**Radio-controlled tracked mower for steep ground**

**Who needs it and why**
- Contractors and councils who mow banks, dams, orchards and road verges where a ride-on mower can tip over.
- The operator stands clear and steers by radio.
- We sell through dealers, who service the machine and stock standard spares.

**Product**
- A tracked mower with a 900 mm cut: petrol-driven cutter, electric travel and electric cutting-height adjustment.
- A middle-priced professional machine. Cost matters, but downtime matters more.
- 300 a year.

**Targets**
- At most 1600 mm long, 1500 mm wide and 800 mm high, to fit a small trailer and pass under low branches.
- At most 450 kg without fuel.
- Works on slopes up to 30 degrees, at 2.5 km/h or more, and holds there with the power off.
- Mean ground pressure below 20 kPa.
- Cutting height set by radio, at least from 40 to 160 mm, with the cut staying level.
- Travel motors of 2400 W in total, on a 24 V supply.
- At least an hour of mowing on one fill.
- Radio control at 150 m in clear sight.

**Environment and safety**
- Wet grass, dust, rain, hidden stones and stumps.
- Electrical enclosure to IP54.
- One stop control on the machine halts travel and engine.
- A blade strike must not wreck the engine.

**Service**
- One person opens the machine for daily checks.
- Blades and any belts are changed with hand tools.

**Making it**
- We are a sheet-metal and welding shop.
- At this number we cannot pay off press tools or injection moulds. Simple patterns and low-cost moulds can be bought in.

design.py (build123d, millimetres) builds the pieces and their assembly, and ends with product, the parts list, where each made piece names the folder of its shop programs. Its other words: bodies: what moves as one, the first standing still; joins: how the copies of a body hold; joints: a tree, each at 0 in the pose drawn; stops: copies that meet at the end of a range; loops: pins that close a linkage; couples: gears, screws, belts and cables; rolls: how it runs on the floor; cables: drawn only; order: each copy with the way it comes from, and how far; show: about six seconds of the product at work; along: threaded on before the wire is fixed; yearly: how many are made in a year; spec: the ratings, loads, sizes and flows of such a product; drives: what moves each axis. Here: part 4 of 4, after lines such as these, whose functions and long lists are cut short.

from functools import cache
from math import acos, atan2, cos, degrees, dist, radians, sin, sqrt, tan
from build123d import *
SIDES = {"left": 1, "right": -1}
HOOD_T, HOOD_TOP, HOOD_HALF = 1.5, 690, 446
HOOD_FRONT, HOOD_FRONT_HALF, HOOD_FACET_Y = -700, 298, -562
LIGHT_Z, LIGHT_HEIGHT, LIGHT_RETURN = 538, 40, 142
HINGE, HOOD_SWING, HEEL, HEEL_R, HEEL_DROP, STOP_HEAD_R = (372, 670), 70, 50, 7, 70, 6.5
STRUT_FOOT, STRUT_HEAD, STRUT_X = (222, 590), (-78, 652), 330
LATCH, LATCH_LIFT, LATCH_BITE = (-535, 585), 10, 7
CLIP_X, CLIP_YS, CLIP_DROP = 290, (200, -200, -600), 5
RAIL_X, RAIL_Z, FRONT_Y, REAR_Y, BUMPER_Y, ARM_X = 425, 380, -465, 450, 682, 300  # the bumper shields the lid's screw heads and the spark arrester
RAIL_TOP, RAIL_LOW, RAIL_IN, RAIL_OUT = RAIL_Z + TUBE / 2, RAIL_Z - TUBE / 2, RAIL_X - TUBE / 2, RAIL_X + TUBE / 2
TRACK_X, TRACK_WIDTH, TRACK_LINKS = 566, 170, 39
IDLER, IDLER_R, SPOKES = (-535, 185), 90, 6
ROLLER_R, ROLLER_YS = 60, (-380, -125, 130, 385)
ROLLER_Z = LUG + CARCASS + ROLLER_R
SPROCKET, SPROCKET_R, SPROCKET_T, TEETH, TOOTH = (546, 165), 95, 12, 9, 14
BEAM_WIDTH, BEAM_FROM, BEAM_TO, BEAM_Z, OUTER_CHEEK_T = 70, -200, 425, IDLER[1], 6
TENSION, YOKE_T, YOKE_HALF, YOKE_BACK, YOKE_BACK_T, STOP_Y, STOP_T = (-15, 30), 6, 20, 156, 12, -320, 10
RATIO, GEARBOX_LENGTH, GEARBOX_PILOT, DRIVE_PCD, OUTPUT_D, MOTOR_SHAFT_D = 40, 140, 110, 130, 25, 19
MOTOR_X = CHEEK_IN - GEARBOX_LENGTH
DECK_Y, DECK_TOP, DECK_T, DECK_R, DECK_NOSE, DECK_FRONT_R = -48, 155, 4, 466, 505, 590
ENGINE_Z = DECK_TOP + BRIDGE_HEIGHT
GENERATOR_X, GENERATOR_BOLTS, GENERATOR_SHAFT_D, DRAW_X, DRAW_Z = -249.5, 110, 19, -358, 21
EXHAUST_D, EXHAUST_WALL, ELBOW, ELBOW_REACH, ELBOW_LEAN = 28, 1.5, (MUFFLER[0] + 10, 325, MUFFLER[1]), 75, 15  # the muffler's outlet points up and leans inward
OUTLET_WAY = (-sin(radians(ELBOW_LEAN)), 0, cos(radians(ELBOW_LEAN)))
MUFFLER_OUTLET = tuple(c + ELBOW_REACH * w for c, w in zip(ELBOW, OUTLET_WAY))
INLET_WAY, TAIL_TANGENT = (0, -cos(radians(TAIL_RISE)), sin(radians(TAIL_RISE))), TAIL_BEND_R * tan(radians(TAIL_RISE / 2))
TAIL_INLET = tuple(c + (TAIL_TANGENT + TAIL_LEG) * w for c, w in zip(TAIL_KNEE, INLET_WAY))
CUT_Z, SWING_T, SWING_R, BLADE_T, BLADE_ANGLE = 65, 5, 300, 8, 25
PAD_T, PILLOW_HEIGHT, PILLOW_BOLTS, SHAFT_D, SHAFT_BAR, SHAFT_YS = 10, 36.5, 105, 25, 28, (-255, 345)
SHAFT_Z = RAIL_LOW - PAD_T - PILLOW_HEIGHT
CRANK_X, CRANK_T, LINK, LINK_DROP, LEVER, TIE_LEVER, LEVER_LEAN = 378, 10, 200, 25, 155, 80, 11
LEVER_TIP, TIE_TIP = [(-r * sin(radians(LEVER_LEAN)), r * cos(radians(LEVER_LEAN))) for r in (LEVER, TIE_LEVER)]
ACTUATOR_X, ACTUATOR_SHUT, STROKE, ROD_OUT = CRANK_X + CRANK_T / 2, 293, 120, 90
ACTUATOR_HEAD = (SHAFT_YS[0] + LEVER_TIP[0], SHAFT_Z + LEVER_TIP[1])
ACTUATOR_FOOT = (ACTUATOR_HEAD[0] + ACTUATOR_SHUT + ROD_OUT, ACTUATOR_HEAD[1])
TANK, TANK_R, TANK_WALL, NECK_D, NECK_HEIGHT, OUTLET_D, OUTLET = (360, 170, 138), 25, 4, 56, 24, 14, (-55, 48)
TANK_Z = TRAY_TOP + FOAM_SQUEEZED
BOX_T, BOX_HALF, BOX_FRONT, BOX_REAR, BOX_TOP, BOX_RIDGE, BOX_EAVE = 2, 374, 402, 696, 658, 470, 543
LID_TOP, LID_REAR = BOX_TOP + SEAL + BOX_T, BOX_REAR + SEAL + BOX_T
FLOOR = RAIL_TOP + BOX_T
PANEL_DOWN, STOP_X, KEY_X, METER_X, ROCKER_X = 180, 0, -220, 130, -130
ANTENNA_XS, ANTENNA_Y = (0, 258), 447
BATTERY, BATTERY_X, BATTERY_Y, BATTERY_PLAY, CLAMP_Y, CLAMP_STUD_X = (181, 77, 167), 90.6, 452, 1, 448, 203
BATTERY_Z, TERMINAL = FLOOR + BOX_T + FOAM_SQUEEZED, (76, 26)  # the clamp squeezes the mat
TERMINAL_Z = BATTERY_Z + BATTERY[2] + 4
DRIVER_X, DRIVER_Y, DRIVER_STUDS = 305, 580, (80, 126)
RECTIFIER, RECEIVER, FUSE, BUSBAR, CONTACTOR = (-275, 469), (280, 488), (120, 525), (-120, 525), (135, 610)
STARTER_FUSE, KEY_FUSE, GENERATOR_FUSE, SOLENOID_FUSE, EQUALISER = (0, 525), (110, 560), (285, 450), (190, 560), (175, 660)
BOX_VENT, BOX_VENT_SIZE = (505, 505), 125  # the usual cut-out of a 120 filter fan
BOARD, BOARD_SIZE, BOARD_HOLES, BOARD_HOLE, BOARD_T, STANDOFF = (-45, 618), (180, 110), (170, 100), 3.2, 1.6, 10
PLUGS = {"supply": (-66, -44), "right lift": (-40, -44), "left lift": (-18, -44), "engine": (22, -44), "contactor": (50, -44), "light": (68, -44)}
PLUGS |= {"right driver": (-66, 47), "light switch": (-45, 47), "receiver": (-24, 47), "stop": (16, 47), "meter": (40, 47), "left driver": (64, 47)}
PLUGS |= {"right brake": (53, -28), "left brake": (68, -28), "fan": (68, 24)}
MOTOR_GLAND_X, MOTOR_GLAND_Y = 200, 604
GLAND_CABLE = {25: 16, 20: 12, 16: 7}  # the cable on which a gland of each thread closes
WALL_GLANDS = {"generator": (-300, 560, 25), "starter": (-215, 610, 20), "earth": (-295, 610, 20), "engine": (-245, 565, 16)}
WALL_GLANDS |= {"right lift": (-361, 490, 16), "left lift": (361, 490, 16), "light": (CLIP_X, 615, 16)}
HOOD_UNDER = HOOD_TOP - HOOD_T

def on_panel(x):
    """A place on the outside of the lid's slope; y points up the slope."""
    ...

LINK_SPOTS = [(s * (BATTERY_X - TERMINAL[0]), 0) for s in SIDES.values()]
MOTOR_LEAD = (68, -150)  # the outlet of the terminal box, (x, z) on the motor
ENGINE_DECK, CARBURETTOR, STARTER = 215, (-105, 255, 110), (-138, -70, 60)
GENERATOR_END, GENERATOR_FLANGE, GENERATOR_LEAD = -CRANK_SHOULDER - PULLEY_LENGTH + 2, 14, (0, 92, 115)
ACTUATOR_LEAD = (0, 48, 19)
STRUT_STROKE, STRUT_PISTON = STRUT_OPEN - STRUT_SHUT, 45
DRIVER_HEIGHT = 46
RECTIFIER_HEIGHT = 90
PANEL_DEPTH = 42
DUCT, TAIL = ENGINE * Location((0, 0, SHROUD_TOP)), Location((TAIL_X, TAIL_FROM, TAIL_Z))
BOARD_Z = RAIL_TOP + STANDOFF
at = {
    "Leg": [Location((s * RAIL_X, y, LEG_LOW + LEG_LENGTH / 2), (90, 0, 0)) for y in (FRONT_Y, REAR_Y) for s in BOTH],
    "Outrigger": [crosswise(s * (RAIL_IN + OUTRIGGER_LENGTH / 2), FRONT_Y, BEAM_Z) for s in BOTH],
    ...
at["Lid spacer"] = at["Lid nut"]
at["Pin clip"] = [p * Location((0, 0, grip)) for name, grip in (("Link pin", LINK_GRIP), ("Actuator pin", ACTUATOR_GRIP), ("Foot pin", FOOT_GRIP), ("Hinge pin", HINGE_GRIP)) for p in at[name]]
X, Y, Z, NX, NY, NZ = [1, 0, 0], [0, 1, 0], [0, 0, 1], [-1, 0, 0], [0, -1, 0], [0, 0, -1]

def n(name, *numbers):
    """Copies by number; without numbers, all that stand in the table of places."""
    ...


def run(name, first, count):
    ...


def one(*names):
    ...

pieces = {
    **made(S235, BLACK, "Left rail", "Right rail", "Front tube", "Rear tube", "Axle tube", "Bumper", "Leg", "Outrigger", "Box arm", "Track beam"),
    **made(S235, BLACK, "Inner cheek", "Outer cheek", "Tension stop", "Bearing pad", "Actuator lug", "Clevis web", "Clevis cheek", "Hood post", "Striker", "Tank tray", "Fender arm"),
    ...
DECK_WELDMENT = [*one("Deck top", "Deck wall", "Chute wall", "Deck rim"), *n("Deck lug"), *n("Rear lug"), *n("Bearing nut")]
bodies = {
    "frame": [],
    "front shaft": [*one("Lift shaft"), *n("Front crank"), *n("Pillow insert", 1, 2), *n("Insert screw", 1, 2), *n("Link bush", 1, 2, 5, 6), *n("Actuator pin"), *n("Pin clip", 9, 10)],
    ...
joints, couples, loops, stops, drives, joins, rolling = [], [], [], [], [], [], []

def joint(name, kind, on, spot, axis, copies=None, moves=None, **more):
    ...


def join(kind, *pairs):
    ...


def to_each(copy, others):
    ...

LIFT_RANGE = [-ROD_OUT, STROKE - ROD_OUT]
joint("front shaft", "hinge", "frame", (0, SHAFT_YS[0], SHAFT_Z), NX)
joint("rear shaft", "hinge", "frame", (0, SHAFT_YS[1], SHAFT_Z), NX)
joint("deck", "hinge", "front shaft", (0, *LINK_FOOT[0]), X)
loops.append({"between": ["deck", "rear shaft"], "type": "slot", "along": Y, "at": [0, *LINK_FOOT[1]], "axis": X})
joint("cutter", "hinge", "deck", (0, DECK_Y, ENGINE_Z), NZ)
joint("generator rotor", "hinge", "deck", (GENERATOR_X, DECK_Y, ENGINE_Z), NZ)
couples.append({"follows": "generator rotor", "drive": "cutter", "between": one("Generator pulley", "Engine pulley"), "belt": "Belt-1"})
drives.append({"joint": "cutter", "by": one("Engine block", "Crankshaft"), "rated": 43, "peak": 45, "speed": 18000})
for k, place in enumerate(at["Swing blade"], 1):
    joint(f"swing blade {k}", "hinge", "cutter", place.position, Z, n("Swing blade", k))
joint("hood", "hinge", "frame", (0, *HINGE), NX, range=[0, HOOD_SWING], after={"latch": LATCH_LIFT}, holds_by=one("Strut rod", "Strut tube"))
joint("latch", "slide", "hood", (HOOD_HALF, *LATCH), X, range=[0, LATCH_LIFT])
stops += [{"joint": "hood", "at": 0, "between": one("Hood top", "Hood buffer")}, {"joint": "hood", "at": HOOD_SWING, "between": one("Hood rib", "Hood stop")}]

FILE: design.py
for k, (side, s) in enumerate(SIDES.items(), 1):
    mine = lambda *names: [f"{name}-{k}" for name in names]
    x, first, sprocket = s * TRACK_X, 5 * k - 4, f"{side} sprocket"
    turning = lambda w: [*run("Outer ring", 2 * w - 1, 2), f"Circlip-{w}"]
    joint(sprocket, "hinge", "frame", (x, *SPROCKET), X, [*mine("Gearbox output", "Sprocket key", "Sprocket hub", "Sprocket", "Hub washer", "Hub screw"), *run("Sprocket screw", 6 * k - 5, 6)])
    joint(f"{side} rotor", "hinge", "frame", (s * MOTOR_X, *SPROCKET), X, mine("Motor rotor", "Motor key", "Gearbox sun"))
    couples.append({"follows": f"{side} rotor", "drive": sprocket, "ratio": RATIO, "between": mine("Gearbox sun", "Gearbox output"), "unit": True})
    drives.append({"joint": sprocket, "by": mine("Motor stator", "Motor rotor"), "rated": 135, "peak": 260, "speed": 480, "brake": True})
    sliding = [*mine("Yoke back"), f"Axle-{first}", *[c for name in ("Yoke arm", "Idler washer", "Idler screw") for c in run(name, 2 * k - 1, 2)], *run("Inner ring", 2 * first - 1, 2)]
    joint(f"{side} tensioner", "slide", "frame", (x, *IDLER), Y, sliding, range=list(TENSION))
    joint(f"{side} tension screw", "hinge", "frame", (x, STOP_Y, BEAM_Z), NY, mine("Tension screw", "Thrust nut", "Jam nut"), range=[360 * end / 1.75 for end in TENSION])
    couples.append({"follows": f"{side} tensioner", "drive": f"{side} tension screw", "ratio": 1.75 / 360, "between": mine("Yoke back", "Tension screw")})
    joint(f"{side} idler", "hinge", f"{side} tensioner", (x, *IDLER), X, [*mine("Idler"), *turning(first)])
    couples.append({"follows": f"{side} idler", "drive": sprocket, "between": mine("Idler", "Sprocket"), "belt": f"Track-{k}"})
    for r, y in enumerate(ROLLER_YS, 1):
        roller = f"Roller-{4 * k - 4 + r}"
        joint(f"{side} roller {r}", "hinge", "frame", (x, y, ROLLER_Z), X, [roller, *turning(first + r)])
        couples.append({"follows": f"{side} roller {r}", "drive": sprocket, "between": [roller, f"Sprocket-{k}"], "belt": f"Track-{k}"})
    rolling.append([sprocket, f"Sprocket-{k}"])

    tie = [(s * CRANK_X, y + TIE_TIP[0], SHAFT_Z + TIE_TIP[1]) for y in SHAFT_YS]
    joint(f"{side} tie rod", "hinge", "front shaft", tie[0], X, [*mine("Tie rod"), *n("Link pin", 4 + k, 6 + k), *n("Pin clip", 4 + k, 6 + k)])
    loops.append({"between": ["rear shaft", f"{side} tie rod"], "at": tie[1], "axis": X})
    joint(f"{side} actuator", "hinge", "frame", (s * ACTUATOR_X, *ACTUATOR_FOOT), X, mine("Actuator case"))
    joint(f"{side} lift", "slide", f"{side} actuator", (s * ACTUATOR_X, *ACTUATOR_HEAD), NY, mine("Actuator rod"), range=LIFT_RANGE)
    loops.append({"between": ["front shaft", f"{side} lift"], "at": [s * ACTUATOR_X, *ACTUATOR_HEAD], "axis": X})
    drives.append({"joint": f"{side} lift", "by": mine("Actuator case", "Actuator rod"), "rated": 2500, "peak": 3000, "speed": 10, "brake": True})  # it holds by its self-locking screw
    joint(f"{side} strut", "hinge", "frame", (s * STRUT_X, *STRUT_FOOT), X, mine("Strut rod"))
    joint(f"{side} strut tube", "slide", f"{side} strut", (s * STRUT_X, *STRUT_FOOT), (0, STRUT_HEAD[0] - STRUT_FOOT[0], STRUT_HEAD[1] - STRUT_FOOT[1]), mine("Strut tube"), range=[0, STRUT_STROKE])
    loops.append({"between": ["hood", f"{side} strut tube"], "at": [s * STRUT_X, *STRUT_HEAD], "axis": X})

    # MIG welds; the cheeks are welded with gauge axles between them, and the box's seams run all round
    rail, cheek_in, cheek_out, beam, stop = f"{side.title()} rail-1", *mine("Inner cheek", "Outer cheek", "Track beam", "Tension stop")
    join("weld", *to_each(rail, [*one("Front tube", "Rear tube"), *n("Leg", k, k + 2), *n("Bearing pad", k, k + 2), f"Actuator lug-{k}", *run("Fender arm", 3 * k - 2, 3)]))
    join("weld", (f"Leg-{k + 2}", "Axle tube-1"), (f"Leg-{k}", f"Outrigger-{k}"), *to_each(cheek_in, [f"Outrigger-{k}", "Axle tube-1", beam, stop]), *to_each(cheek_out, [beam, stop]))
    join("weld", *to_each(f"Box arm-{k}", one("Rear tube", "Bumper")), (f"Hood post-{k}", "Rear tube-1"), *to_each(f"Yoke back-{k}", run("Yoke arm", 2 * k - 1, 2)))
    join("weld", mine("Actuator lug", "Clevis web"), mine("Clevis web", "Clevis cheek"))
    join("weld", (f"Front crank-{k}", "Lift shaft-1"), (f"Rear crank-{k}", "Lift shaft-2"), (f"Box side-{k}", "Box body-1"))
    join("weld", *to_each("Hood top-1", mine("Hood corner", "Hood rib")), mine("Hood rib", "Strut tab"))
    join("weld", *to_each(f"Corner gusset-{k}", [rail, "Front tube-1", f"Leg-{k}"]), *to_each(f"Tube cap-{k}", [rail, "Front tube-1"]))
    join("press", (f"Tube plug-{k}", rail), (f"Tube plug-{k + 2}", "Bumper-1"), (f"Tube plug-{k + 4}", f"Outrigger-{k}"))
    join("press", *to_each(f"Front crank-{k}", n("Link bush", k, k + 4)), *to_each(f"Rear crank-{k}", n("Link bush", k + 2, k + 6)))
    join("glue", (rail, f"Hood buffer-{k}"))
    join("crimp", *to_each(rail, run("Fender nut", 4 * k - 3, 4)))
    for w, wheel_copy in enumerate([f"Idler-{k}", *run("Roller", 4 * k - 3, 4)], first):
        join("press", *to_each(wheel_copy, run("Outer ring", 2 * w - 1, 2)))

join("weld", *to_each("Front tube-1", one("Striker", "Tank tray")), *to_each("Deck top-1", DECK_WELDMENT[1:]), *to_each("Hood top-1", one("Hood nose", "Latch nut")))
join("weld", one("Deck wall", "Deck rim"), *to_each("Chute wall-1", one("Deck wall", "Deck rim")))
join("weld", one("Air duct", "Duct cover"), *to_each("Tail pipe-1", n("Pipe hanger")))  # TIG
join("clamp", one("Spark arrester", "Tail pipe"))
join("press", *to_each("Box body-1", n("Stud") + n("Standoff")), one("Fuel tap", "Tank"))  # self-clinching; a rubber bushing with a bead
join("crimp", *to_each("Box body-1", n("Lid nut")), *to_each("Rear tube-1", n("Box nut", 1, 3) + n("Hanger nut", 1, 2)), *to_each("Bumper-1", n("Box nut", 2, 4) + n("Hanger nut", 3, 4)))
join("glue", *to_each("Diffuser tape-1", one("Hood nose", "Light diffuser")), one("LED strip", "Hood nose"), one("Lid seal", "Box lid"), one("Receiver", "Box body"), one("Battery mat", "Battery tray"))
join("glue", *to_each("Hood top-1", n("Cable clip")), *to_each("Tank tray-1", n("Tank pad")), *to_each("Box lid-1", n("Lid spacer")))
join("weld", one("Battery tray", "Box body"))  # spot welds
join("weld", one("Filler neck", "Tank"))  # spin weld
join("snap", *to_each("Box lid-1", one("Hour meter", "Light switch")), ("Exit filter-1", "Box side-1"), ("Filter fan-1", "Box side-2"))

# ---------------------------------------------------------------- order of assembly


def put(copies, way, travel, *further):
    """One step; further moves (way, travel) lead on outward."""
    copies = [copies] if isinstance(copies, str) else copies
    if further:
        return {"put": copies, "path": [[c * t for c in w] for w, t in ((way, travel), *further)]}
    return {"put": copies, "from": list(way), "travel": travel}


def group(name, base, *steps):
    return {"group": name, "steps": [{"put": [base] if isinstance(base, str) else base}, *steps]}


def along_axis(name, travel=60, places=None, way=1):
    """Each copy comes along its own z."""
    return [put(copy, [round(way * c, 6) for c in place.z_axis.direction], travel) for copy, place in zip(run(name, 1, len(places or at[name])), places or at[name])]


def clip_on(k):
    way = at["Pin clip"][k - 1].x_axis.direction
    return put(f"Pin clip-{k}", [-round(c) for c in way], 25)


def wheel_steps(w, wheel_copy, out):
    """Each bearing is pressed in by its outer ring."""
    first, second = zip(run("Inner ring", 2 * w - 1, 2), run("Outer ring", 2 * w - 1, 2))
    return group(f"wheel {w}", wheel_copy, put(list(first), out, 80), put(f"Axle-{w}", out, 80), put(list(second), out, 40), put(f"Circlip-{w}", out, 30))


# The frame stands on trestles until the deck is in. Screws in tapped holes go in with threadlocker, which is not listed as a join
OUT, IN = {1: X, 2: NX}, {1: NX, 2: X}
order = [
    {"put": ["Axle tube-1"]}, put(n("Leg", 3, 4), Z, 200), put(one("Left rail", "Right rail"), Z, 100), put("Rear tube-1", Z, 100), put("Front tube-1", Z, 100),
    put(n("Leg", 1, 2), NY, 100), *[put(f"Tube cap-{k}", OUT[k], 100) for k in OUT], put(n("Corner gusset"), NY, 100),
    put(n("Outrigger"), NY, 100), put(n("Box arm"), Z, 100), put("Bumper-1", Y, 100), put(n("Bearing pad"), NZ, 300),
    put(n("Actuator lug"), Z, 200), put(n("Clevis web"), Z, 200), put(n("Clevis cheek"), Z, 200), put(n("Hood post"), Z, 200), put(one("Striker", "Tank tray"), Z, 100),
    *[put([f"{name}-{k}" for name in names], OUT[k], 100) for k in OUT for names in (["Inner cheek"], ["Track beam", "Tension stop"], ["Outer cheek"])],
    *[put(run("Fender arm", 3 * k - 2, 3), OUT[k], 250) for k in OUT],
    group("tail pipe", "Tail pipe-1", put("Pipe hanger-1", Y, 280), put("Pipe hanger-2", Y, 80), put("Spark arrester-1", Y, 40)),
    *along_axis("Tube plug", 40), *along_axis("Fender nut", 30), put(n("Box nut"), Z, 30), put(n("Hanger nut"), NZ, 30), put("@tail pipe", NZ, 68, (Y, 400)), put(n("Hanger screw"), NZ, 90, (Y, 300)),
]
for k in OUT:
    out, back, first = OUT[k], IN[k], 5 * k - 4
    order += [
        put(f"Tension screw-{k}", Y, 101, (Z, 200)), put(f"Thrust nut-{k}", NY, 95, (Z, 200)), put(f"Jam nut-{k}", NY, 95, (Z, 200)),
        group(f"yoke {k}", f"Yoke back-{k}", put(run("Yoke arm", 2 * k - 1, 2), Z, 50)), put(f"@yoke {k}", NY, 260),
        wheel_steps(first, f"Idler-{k}", out), put(f"@wheel {first}", NY, 200),
        *[put(f"{name}-{2 * k - j}", way, 200) for name in ("Idler washer", "Idler screw") for j, way in ((1, back), (0, out))],
    ]
    for r in range(1, 5):
        roller = 4 * k - 4 + r
        order += [wheel_steps(first + r, f"Roller-{roller}", out), put(f"@wheel {first + r}", NZ, 150), put(f"Roller screw-{2 * roller - 1}", back, 60), put(f"Roller screw-{2 * roller}", out, 60)]
    order += [
        put([f"Gearbox {part}-{k}" for part in ("case", "output", "sun")], back, 70, (Y, 300)), put(run("Gearbox screw", 4 * k - 3, 4), out, 120),
        group(f"motor {k}", [f"Motor stator-{k}", f"Motor rotor-{k}"], put(f"Motor key-{k}", Y, 80)),
        put(f"@motor {k}", back, 45, (Y, 300)), put(run("Motor screw", 4 * k - 3, 4), back, 260, (Y, 300)),
        put(f"Sprocket key-{k}", Y, 150), group(f"sprocket {k}", f"Sprocket hub-{k}", put(f"Sprocket-{k}", out, 40), put(run("Sprocket screw", 6 * k - 5, 6), out, 40)),
        put(f"@sprocket {k}", out, 120), put(f"Hub washer-{k}", out, 60), put(f"Hub screw-{k}", out, 60), {"put": [f"Track-{k}"], "in_place": "wound"},  # endless, worked on with the idler drawn back
    ]
for j, cranks in enumerate(("Front crank", "Rear crank"), 1):
    order += [
        group(
            f"lift shaft {j}", f"Lift shaft-{j}", *[put(f"{cranks}-{k}", OUT[k], 100) for k in OUT], *[put(n("Link bush", 2 * j - 2 + k, 2 * j + 2 + k), IN[k], 30) for k in OUT],
            *[put([f"Pillow {part}-{2 * j - 2 + k}" for part in ("housing", "insert")], OUT[k], 60) for k in OUT], put(run("Insert screw", 2 * j - 1, 2), NZ, 120),
        ),
        put(f"@lift shaft {j}", NZ, 520), *[put(run(name, 4 * j - 3, 4), NZ, 340) for name in ("Pillow washer", "Pillow screw")],
    ]
order += [
    group(
        "power pack", "Engine bridge-1", put(one("Engine block", "Engine shroud", "Muffler", "Crankshaft"), Z, 120), put(n("Engine screw"), NZ, 90), put("Heat shield-1", Z, 200), put(n("Shield screw"), Z, 200),
        put(one("Generator stator", "Generator rotor"), Z, 40, (NY, 300)), put(n("Nut bar"), NZ, 90), put(n("Generator washer"), Z, 200), put(run("Generator screw", 1, 4), Z, 200), put("Draw nut-1", Z, 200), put("Draw screw-1", NX, 50),
        put("Generator key-1", X, 10, (NZ, 90)), put("Generator pulley-1", NZ, 90), put("Pulley washer-1", NZ, 60), put("Pulley screw-1", NZ, 60),
        put("Crank key-1", [cos(radians(BLADE_ANGLE)), sin(radians(BLADE_ANGLE)), 0], 10, (NZ, 90)), put("Engine pulley-1", NZ, 100), {"put": ["Belt-1"], "in_place": "wound"},  # endless, laid on with the generator slid in
    ),
    group("spindle", "Cutter hub-1", put(one("Flange housing", "Flange insert"), Z, 120)),
    group("blades", "Straight blade-1", put(n("Swing blade"), NZ, 30), put(n("Blade bolt", 1, 2), NZ, 50), put(n("Blade nut", 1, 2), Z, 40)),
    group(
        "deck", "Deck top-1", put(n("Bearing nut"), Z, 50), put("Deck wall-1", NZ, 50), put("Chute wall-1", NZ, 120), put("Deck rim-1", NY, 50), put(n("Deck lug") + n("Rear lug"), Z, 50),
        put(n("Deck screw"), Z, 30), put(n("Deck nut"), NZ, 120),
        put("@power pack", Z, 150), put(n("Bridge bolt", 1, 3, 5), Z, 30, (NY, 320)), put(n("Bridge bolt", 2, 4, 6), Z, 30, (Y, 320)), put(n("Bridge nut"), NZ, 120),
        put("Belt guard-1", NY, 320), put("Belt guard-2", NY, 320), put(n("Guard screw"), Z, 200), put(n("Guard nut"), NZ, 120),
        # The crankshaft centres the hub's bearing, which floats 2 each way on its bolts: they are tightened after that, from below
        put("@spindle", NZ, 150), put(n("Bearing washer"), NZ, 120), put(run("Bearing bolt", 1, 4), NZ, 120),
        put("@blades", NZ, 60), put("Friction washer-1", NZ, 40), put("Centre bolt-1", NZ, 130), put(n("Drive screw"), NZ, 50), put("Spindle screw-1", Y, 40, (NZ, 100)),
        *along_axis("Skirt flap", 30), put("Skirt strip-1", NY, 50), put("Chute strip-1", Y, 50), *along_axis("Skirt screw", 30), *along_axis("Skirt nut", 20),
    ),
    put("@deck", NZ, 600),
    *[put(f"Link pin-{k + j}", IN[k], 30, ([0, way, 0], 350)) for k in OUT for j, way in ((0, -1), (2, 1))],
    *[put(f"Tie rod-{k}", IN[k], 14, (Z, 320)) for k in OUT], *[put(n("Link pin", k + 4, k + 6), IN[k], 60, (Z, 320)) for k in OUT],
    *[put([f"Actuator {part}-{k}" for part in ("case", "rod")], Z, 200) for k in OUT], *[put([f"Actuator pin-{k}", f"Foot pin-{k}"], IN[k], 45, (Z, 240)) for k in OUT],
    *[clip_on(k) for k in range(1, 13)],
    group("duct", "Air duct-1", put("Duct cover-1", Z, 80)), put("@duct", Z, 200), put(n("Duct screw"), Z, 200),
    group("tank", "Tank-1", put("Filler neck-1", Z, 40), put("Fuel tap-1", NZ, 40), put("Tank cap-1", Z, 40)), put(n("Tank pad"), Z, 100), put("@tank", Z, 200), put(n("Tank strap"), Z, 200), put(n("Strap screw"), Z, 200), put(n("Strap nut"), NZ, 60),
    put(n("Hood buffer"), Z, 300), *along_axis("Hood stop", 30), put(one("Left fender", "Right fender"), Z, 300), *[put(run("Fender screw", 4 * k - 3, 4), OUT[k], 250) for k in OUT],
    group(
        "hood", "Hood top-1", put(n("Hood rib"), NZ, 300), *[put(f"Strut tab-{k}", NZ, 300) for k in OUT], put("Latch nut-1", NX, 20, (NZ, 200)), put("Hood nose-1", NY, 100), put(n("Hood corner"), Y, 100),
        put("Diffuser tape-1", NY, 30), put("Light diffuser-1", NY, 30), put("LED strip-1", Y, 30, (NZ, 200)), put(n("Cable clip"), NZ, 300),
    ),
    put("@hood", Z, 350), put(n("Hinge washer"), Y, 80), *[put(f"Hinge pin-{k}", IN[k], 30, (NZ, 25), (Y, 400)) for k in OUT], clip_on(13), clip_on(14), put(one("Latch body", "Latch pin"), X, 60),
    *[put([f"Strut {part}-{k}" for part in ("tube", "rod")], Y, 400) for k in OUT], *[put(run("Strut screw", 2 * k - 1, 2), IN[k], 40, (Y, 400)) for k in OUT],
    group(
        "box", "Box body-1", put("Battery tray-1", Z, 30, (Y, 40), (Z, 260)), *[put(f"Box side-{k}", OUT[k], 50) for k in OUT], put(n("Stud") + n("Standoff"), NZ, 30), *along_axis("Lid nut", 30),
        *[step for name in ("Motor gland", "Wall gland", "Small gland") for step in (*along_axis(name, 30), *along_axis(f"{name} nut", 60, at[name], -1))],
        put("Battery mat-1", Z, 40, (Y, 40), (Z, 260)), *[put(f"Battery-{k}", Z, 40, (Y, 40), (Z, 260)) for k in OUT], put("Battery clamp-1", Z, 300), put("Battery link-1", Z, 100), put(n("Link screw"), Z, 100),
        put([*n("Motor driver"), *one("Rectifier", "Main fuse", "Starter fuse", "Generator fuse", "Key fuse", "Solenoid fuse", "Equaliser", "Minus busbar", "Contactor", "Receiver", "Control board")], Z, 300),
        put(n("Stud nut") + n("Board screw"), Z, 300), put("Exit filter-1", X, 30), put("Filter fan-1", NX, 30),
    ),
    put("@box", Z, 35, (Y, 350)), put(n("Floor seal"), Z, 300), put(n("Box screw"), Z, 300),
    group(
        "lid", "Box lid-1", put("Lid seal-1", [0, -0.6, -0.8], 40), *along_axis("Lid spacer", 20, way=-1), put(n("Antenna"), Z, 30), put(n("Antenna nut", 1, 2), NZ, 200),
        put(one("Stop button", "Key switch", "Hour meter", "Light switch"), list(on_panel(0).z_axis.direction), 70), put(n("Switch nut", 1, 2), list(-on_panel(0).z_axis.direction), 120),
    ),
    put("@lid", [0, 0.3, 1], 200), *along_axis("Lid screw", 50),
]

# ---------------------------------------------------------------- cables and hose
# Rails: 24 V (28 V charging) from two 20 Ah batteries, through the 150 A main fuse, 25 mm2. The 2500 W generator (3 x 10 mm2) and its rectifier
#   charge them through a 125 A fuse of their own at the battery, 25 mm2; an equaliser gives the lower battery back what the starter took.
#   drive rail: contactor, 16 mm2 to each driver, 2 x 58 A; control rail: 20 A fuse, key switch, 2.5 mm2 to a 23 A plug, 10 A and 4 A fuses on the board;
#   12 V from the battery link: slow 150 A fuse, 25 mm2 and an earth lead for the starter; 7.5 A fuse, 1 mm2 for its solenoid's relay and the equaliser;
#   5 V and 3.3 V, 0.5 A, from the board's converter.
# Travel motors and their Hall sensors: one 80 A driver each, by a hybrid cable. Their brakes, 0.6 A each: two cores of that cable, plugs "left brake" and
#   "right brake"; the board lets a brake go only while that track is told to move and its driver gives no alarm.
# Box fan: plug "fan". Its 100 m3/h take the 290 W of rectifier and drivers away at a rise of 9 K, and air the batteries.
# Drivers' speed, direction and alarm: plugs "left driver" and "right driver". Lift actuators, 3 A each: reversing relays, plugs "left lift" and "right lift".
# Starter solenoid, ignition earth and oil switch: relays and an input, plug "engine". Light: plug "light". Radio: plug "receiver". Gyro and tilt: on the board.
# The stop button's closed loop feeds the coils of the contactor, the brakes and all relays: opened, it cuts travel and lift, applies the brakes and earths the ignition.
# The leads to the lid lie in loops, so that it lifts 150 and a hand reaches their plugs.


def cable(d, colour, *spots):
    """Through spots (x, y, z), on the frame until a body's name says otherwise; the way that it runs may follow a spot's figures."""
    body, stations = "frame", []
    for spot in spots:
        if isinstance(spot, str):
            body = spot
        else:
            stations.append((body, Vector(*spot[:3]), spot[3] if len(spot) > 3 else None))
    through = []
    for (_, before, _), (body, spot, way), (_, after, _) in zip([stations[0], *stations], stations, [*stations[1:], stations[-1]]):
        way = Vector(*way) if way else (spot - before) / max((spot - before).length, 1) + (after - spot) / max((after - spot).length, 1)
        through.append([body, [round(c, 1) for c in spot], [round(c, 3) for c in way.normalized()]])
    return {"d": d, "finish": f"{colour} rubber", "through": through}


def plug(name, way=Z):
    return (BOARD[0] + PLUGS[name][0], BOARD[1] + PLUGS[name][1], BOARD_Z + BOARD_T, way)


def through_wall(name):
    x, z, _ = WALL_GLANDS[name]
    return (x, BOX_FRONT + 14, z, NY), (x, BOX_FRONT - 28, z, NY)


def behind_panel(x, depth, across=0):
    return (*(on_panel(x) * Location((across, 0, -depth))).position, list(-on_panel(x).z_axis.direction))


def on_engine(x, y, z, *way):
    return (x, DECK_Y + y, ENGINE_Z + z, *way)


def stud(place, x, y, height, way):
    return (place[0] + x, place[1] + y, FLOOR + height, way)


POLE_X, POLE_Y = BATTERY_X + TERMINAL[0], BATTERY_Y + TERMINAL[1]
cables = [
    cable(11, "red", (POLE_X, POLE_Y, TERMINAL_Z + 6, Y), (POLE_X - 5, 530, 545), stud(FUSE, 28, 0, 36, NZ)),
    cable(11, "black", (-POLE_X, POLE_Y, TERMINAL_Z + 6, Y), (5 - POLE_X, 530, 545), stud(BUSBAR, -30, 0, 36, NZ)),
    cable(11, "red", stud(FUSE, -28, 0, 36, Z), (110, 558, 520), stud(CONTACTOR, 0, -12, 72, NZ)),
    cable(8, "red", stud(CONTACTOR, 0, 12, 72, Z), (168, 590, 522), (190, 560, 468), (DRIVER_X - 60, 555, FLOOR + 20, X)),
    cable(8, "red", stud(CONTACTOR, 0, 12, 72, Z), (85, 605, 520), (-110, 565, 505), (-185, 557, 455), (60 - DRIVER_X, 555, FLOOR + 20, NX)),
    cable(8, "black", stud(BUSBAR, 30, 0, 36, Z), (-40, 535, 488), (130, 552, 485), (192, 545, 445), (DRIVER_X - 60, 541, FLOOR + 20, X)),
    cable(8, "black", stud(BUSBAR, -15, 0, 36, Z), (-170, 535, 482), (-205, 541, 448), (60 - DRIVER_X, 541, FLOOR + 20, NX)),
    cable(11, "red", stud(RECTIFIER, 38, 12, 14, X), (-200, 481, 458, Z), (-172, 503, 520), (-60, 513, 535), (135, 510, 510), stud(GENERATOR_FUSE, 28, 0, 36, NZ)),
    cable(11, "red", stud(GENERATOR_FUSE, -28, 0, 36, Z), (235, 470, 550), (POLE_X, POLE_Y, TERMINAL_Z + 6, NX)),
    cable(11, "black", stud(RECTIFIER, 38, 28, 14, X), (-200, 497, 458, Z), (-160, 511, 498), stud(BUSBAR, 0, 0, 36, NZ)),
    cable(4, "red", stud(FUSE, -28, 0, 36, Z), (108, 543, 464), stud(KEY_FUSE, 16, 0, 16, NZ)),
    cable(4, "red", stud(KEY_FUSE, -16, 0, 16, Z), (40, 580, 535), (-20, 585, 540), (-165, 585, 490), behind_panel(KEY_X, PANEL_DEPTH, 5)[:3] + (list(on_panel(0).z_axis.direction),)),
    cable(4, "red", behind_panel(KEY_X, PANEL_DEPTH, -5), (-190, 645, 465), (-125, 660, 460), (-90, 615, 475), plug("supply", NZ)),
    cable(4, "black", stud(BUSBAR, 15, 0, 36, Z), (-108, 553, 472), plug("supply", NZ)),
    cable(4, "red", stud(STARTER_FUSE, 28, 0, 36, Z), (100, 545, 475), stud(SOLENOID_FUSE, -16, 0, 16, NZ)),
    cable(3, "red", stud(SOLENOID_FUSE, 16, 0, 16, Z), (150, 575, 470), (30, 578, 470), plug("engine", NZ)),
    cable(3, "blue", stud(SOLENOID_FUSE, 16, 0, 16, Z), (178, 600, 462), stud(EQUALISER, 0, 0, 27, NZ)),
    cable(3, "red", stud(KEY_FUSE, -16, 0, 16, Z), (95, 615, 465), stud(EQUALISER, -14, 0, 27, NZ)),
    cable(3, "black", stud(BUSBAR, 15, 0, 36, Z), (0, 600, 495), (145, 656, 475), stud(EQUALISER, 14, 0, 27, NZ)),
    cable(4, "black", plug("fan"), (-80, 625, 505), (-300, 560, 540), (-BOX_HALF + 6, BOX_VENT[0] + 56, BOX_VENT[1] + 56, NX)),
    cable(5, "black", behind_panel(STOP_X, PANEL_DEPTH), (30, 595, 505), (90, 640, 500), (30, 680, 490), (-20, 675, 465), plug("stop", NZ)),
    cable(4, "black", behind_panel(METER_X, 34), (160, 635, 495), (145, 665, 485), (90, 680, 500), (35, 670, 495), plug("meter", NZ)),
    cable(4, "black", behind_panel(ROCKER_X, 17), (-190, 605, 515), (-205, 640, 495), (-155, 685, 475), plug("light switch", NZ)),
    cable(4, "black", plug("contactor"), (50, 595, 462), (CONTACTOR[0] - 23, CONTACTOR[1], FLOOR + 35, X)),

    cable(5, "grey", plug("left driver"), (70, 668, 462), (200, 660, 455), (DRIVER_X - 10, DRIVER_Y + 53, FLOOR + 22, NY)),
    cable(5, "grey", plug("right driver"), (-150, 670, 460), (-230, 665, 450), (10 - DRIVER_X, DRIVER_Y + 53, FLOOR + 22, NY)),
    cable(4, "grey", plug("receiver"), (-30, 640, 485), (110, 570, 530), (225, 505, 480), (RECEIVER[0] - 10, RECEIVER[1], FLOOR + 14, NZ)),
    cable(3, "black", (ANTENNA_XS[0], ANTENNA_Y, LID_TOP - 12, NZ), (20, 458, 605), (55, 465, 590), (225, 475, 600), (285, 480, 550), (RECEIVER[0], RECEIVER[1] - 8, FLOOR + 14, NZ)),
    cable(3, "black", (ANTENNA_XS[1], ANTENNA_Y, LID_TOP - 12, NZ), (325, 575, 585), (330, 575, 540), (285, 505, 465), (RECEIVER[0] - 2, RECEIVER[1] + 8, FLOOR + 14, NZ)),
    cable(GLAND_CABLE[25], "black", stud(RECTIFIER, -25, 18, RECTIFIER_HEIGHT, Z), *through_wall("generator"), (-285, 250, 510), "deck", on_engine(GENERATOR_X, 170, 130), on_engine(GENERATOR_X, *GENERATOR_LEAD[1:], NY)),
    cable(GLAND_CABLE[16], "black", plug("engine"), (-70, 560, 530), (-215, 510, 560), *through_wall("engine"), (-235, 260, 520), "deck", on_engine(-190, 170, 150), on_engine(-165, 40, 150), on_engine(STARTER[0] - 8, STARTER[1] + 32, 150, NY)),
    cable(GLAND_CABLE[20], "red", (LINK_SPOTS[0][0], POLE_Y, TERMINAL_Z + 11, Y), (22, 528, 545), stud(STARTER_FUSE, 28, 0, 36, NZ)),
    cable(GLAND_CABLE[20], "red", stud(STARTER_FUSE, -28, 0, 36, Z), (-70, 528, 560), (-175, 490, 612), *through_wall("starter"), (-225, 270, 560), "deck", on_engine(-200, 190, 130), on_engine(-165, 40, 110), on_engine(STARTER[0] - 8, STARTER[1] + 32, 110, NY)),
    cable(GLAND_CABLE[20], "black", (-POLE_X, POLE_Y, TERMINAL_Z + 7, NX), (-265, 472, 600), *through_wall("earth"), (-295, 280, 580), "deck", on_engine(-235, 200, 95), on_engine(-178, 70, 70), on_engine(-120, 20, 70, X)),
    cable(
        GLAND_CABLE[16], "black", plug("light"), (70, 560, 540), (260, 480, 605), *through_wall("light"), (320, 315, 585), "hood",
        *[(CLIP_X, y + end, HOOD_UNDER - CLIP_DROP, NY) for y in CLIP_YS for end in (15, -15)], (285, -685, 635), (280, HOOD_FRONT + HOOD_T + 3.7, LIGHT_Z + LIGHT_HEIGHT / 2, NZ),
    ),
    cable(
        11, "black", (OUTLET[0], FRONT_Y + OUTLET[1], TANK_Z - 42, NZ), (-85, -365, 370), (-145, -262, 375), "deck", on_engine(-165, -155, 70), on_engine(-162, -85, 16, Y),
        on_engine(-160, 130, 14, Y), on_engine(-125, 225, 14), on_engine(CARBURETTOR[0], CARBURETTOR[1], CARBURETTOR[2] - 50, Z),
    ),  # fuel hose, NBR; its two spring clips are left off
    cable(
        EXHAUST_D + 4, "grey", "deck", on_engine(*MUFFLER_OUTLET, OUTLET_WAY), on_engine(176, ELBOW[1], 316, (-0.8, 0.05, 0.6)),
        "frame", (12, 308, 546, (-0.85, 0.25, -0.4)), (*(TAIL * Location(TAIL_INLET)).position, [-w for w in INLET_WAY]),
    ) | {"finish": "stainless steel"},  # strip-wound exhaust hose, 530 long: an upright loop behind the engine, which rolls with the deck's lift; its two band clamps are left off
]
for side, s in SIDES.items():
    lift, x = f"{side} lift", s * MOTOR_GLAND_X
    cables += [
        cable(GLAND_CABLE[25], "black", (s * (DRIVER_X + 6), MOTOR_GLAND_Y, FLOOR + DRIVER_HEIGHT, Z), (s * 255, MOTOR_GLAND_Y, 512), (x, MOTOR_GLAND_Y, FLOOR + 40, NZ), (x, MOTOR_GLAND_Y, RAIL_TOP - 30, NZ), (s * (MOTOR_X + MOTOR_LEAD[1]), MOTOR_GLAND_Y, SPROCKET[1] + 24, NZ)),
        cable(4, "grey", plug(f"{side} brake"), (s * 120, 595, 510), (s * 260, 585, 490), (s * (DRIVER_X + 6), MOTOR_GLAND_Y - 14, FLOOR + DRIVER_HEIGHT, NZ)),
        cable(
            GLAND_CABLE[16], "black", plug(lift), (s * 110 - 40, 560, 500), (s * 335, 520, 490), *through_wall(lift), (s * 361, 270, 470),
            f"{side} actuator", *[(s * (ACTUATOR_X - 12), ACTUATOR_FOOT[0] + y, ACTUATOR_FOOT[1] + ACTUATOR_LEAD[1], NY) for y in (40, -ACTUATOR_LEAD[2])],
        ),
    ]

product = {
    "name": "Tracked remote lawn mower, 900 mm cut",
    "yearly": 300,
    "pieces": pieces,
    "bodies": bodies,
    "joins": joins,
    "joints": joints,
    "loops": loops,
    "couples": couples,
    "stops": stops,
    "drives": drives,
    "rolls": {"along": NY, "wheels": rolling, "driven_by": "left sprocket"},  # each track has its own drive, and their difference steers
    "cables": cables,
    "order": order,
    "show": [
        {"light": True, "move": {"left lift": STROKE - ROD_OUT}, "seconds": 1},
        {"move": {"left sprocket": 360, "right sprocket": 360, "cutter": 2160}, "seconds": 2.5, "steady": True},
        {"move": {"left lift": -ROD_OUT}, "seconds": 1.5},
        {"move": {"latch": LATCH_LIFT}, "seconds": 0.3},
        {"move": {"hood": HOOD_SWING}, "seconds": 1.5},
    ],
    "spec": {"size": [1326, 1410, 700], "grams": 360000, "volts": 24, "watts": 2400, "ip": 54},  # the watts of the travel motors; the IP number of the control box
}
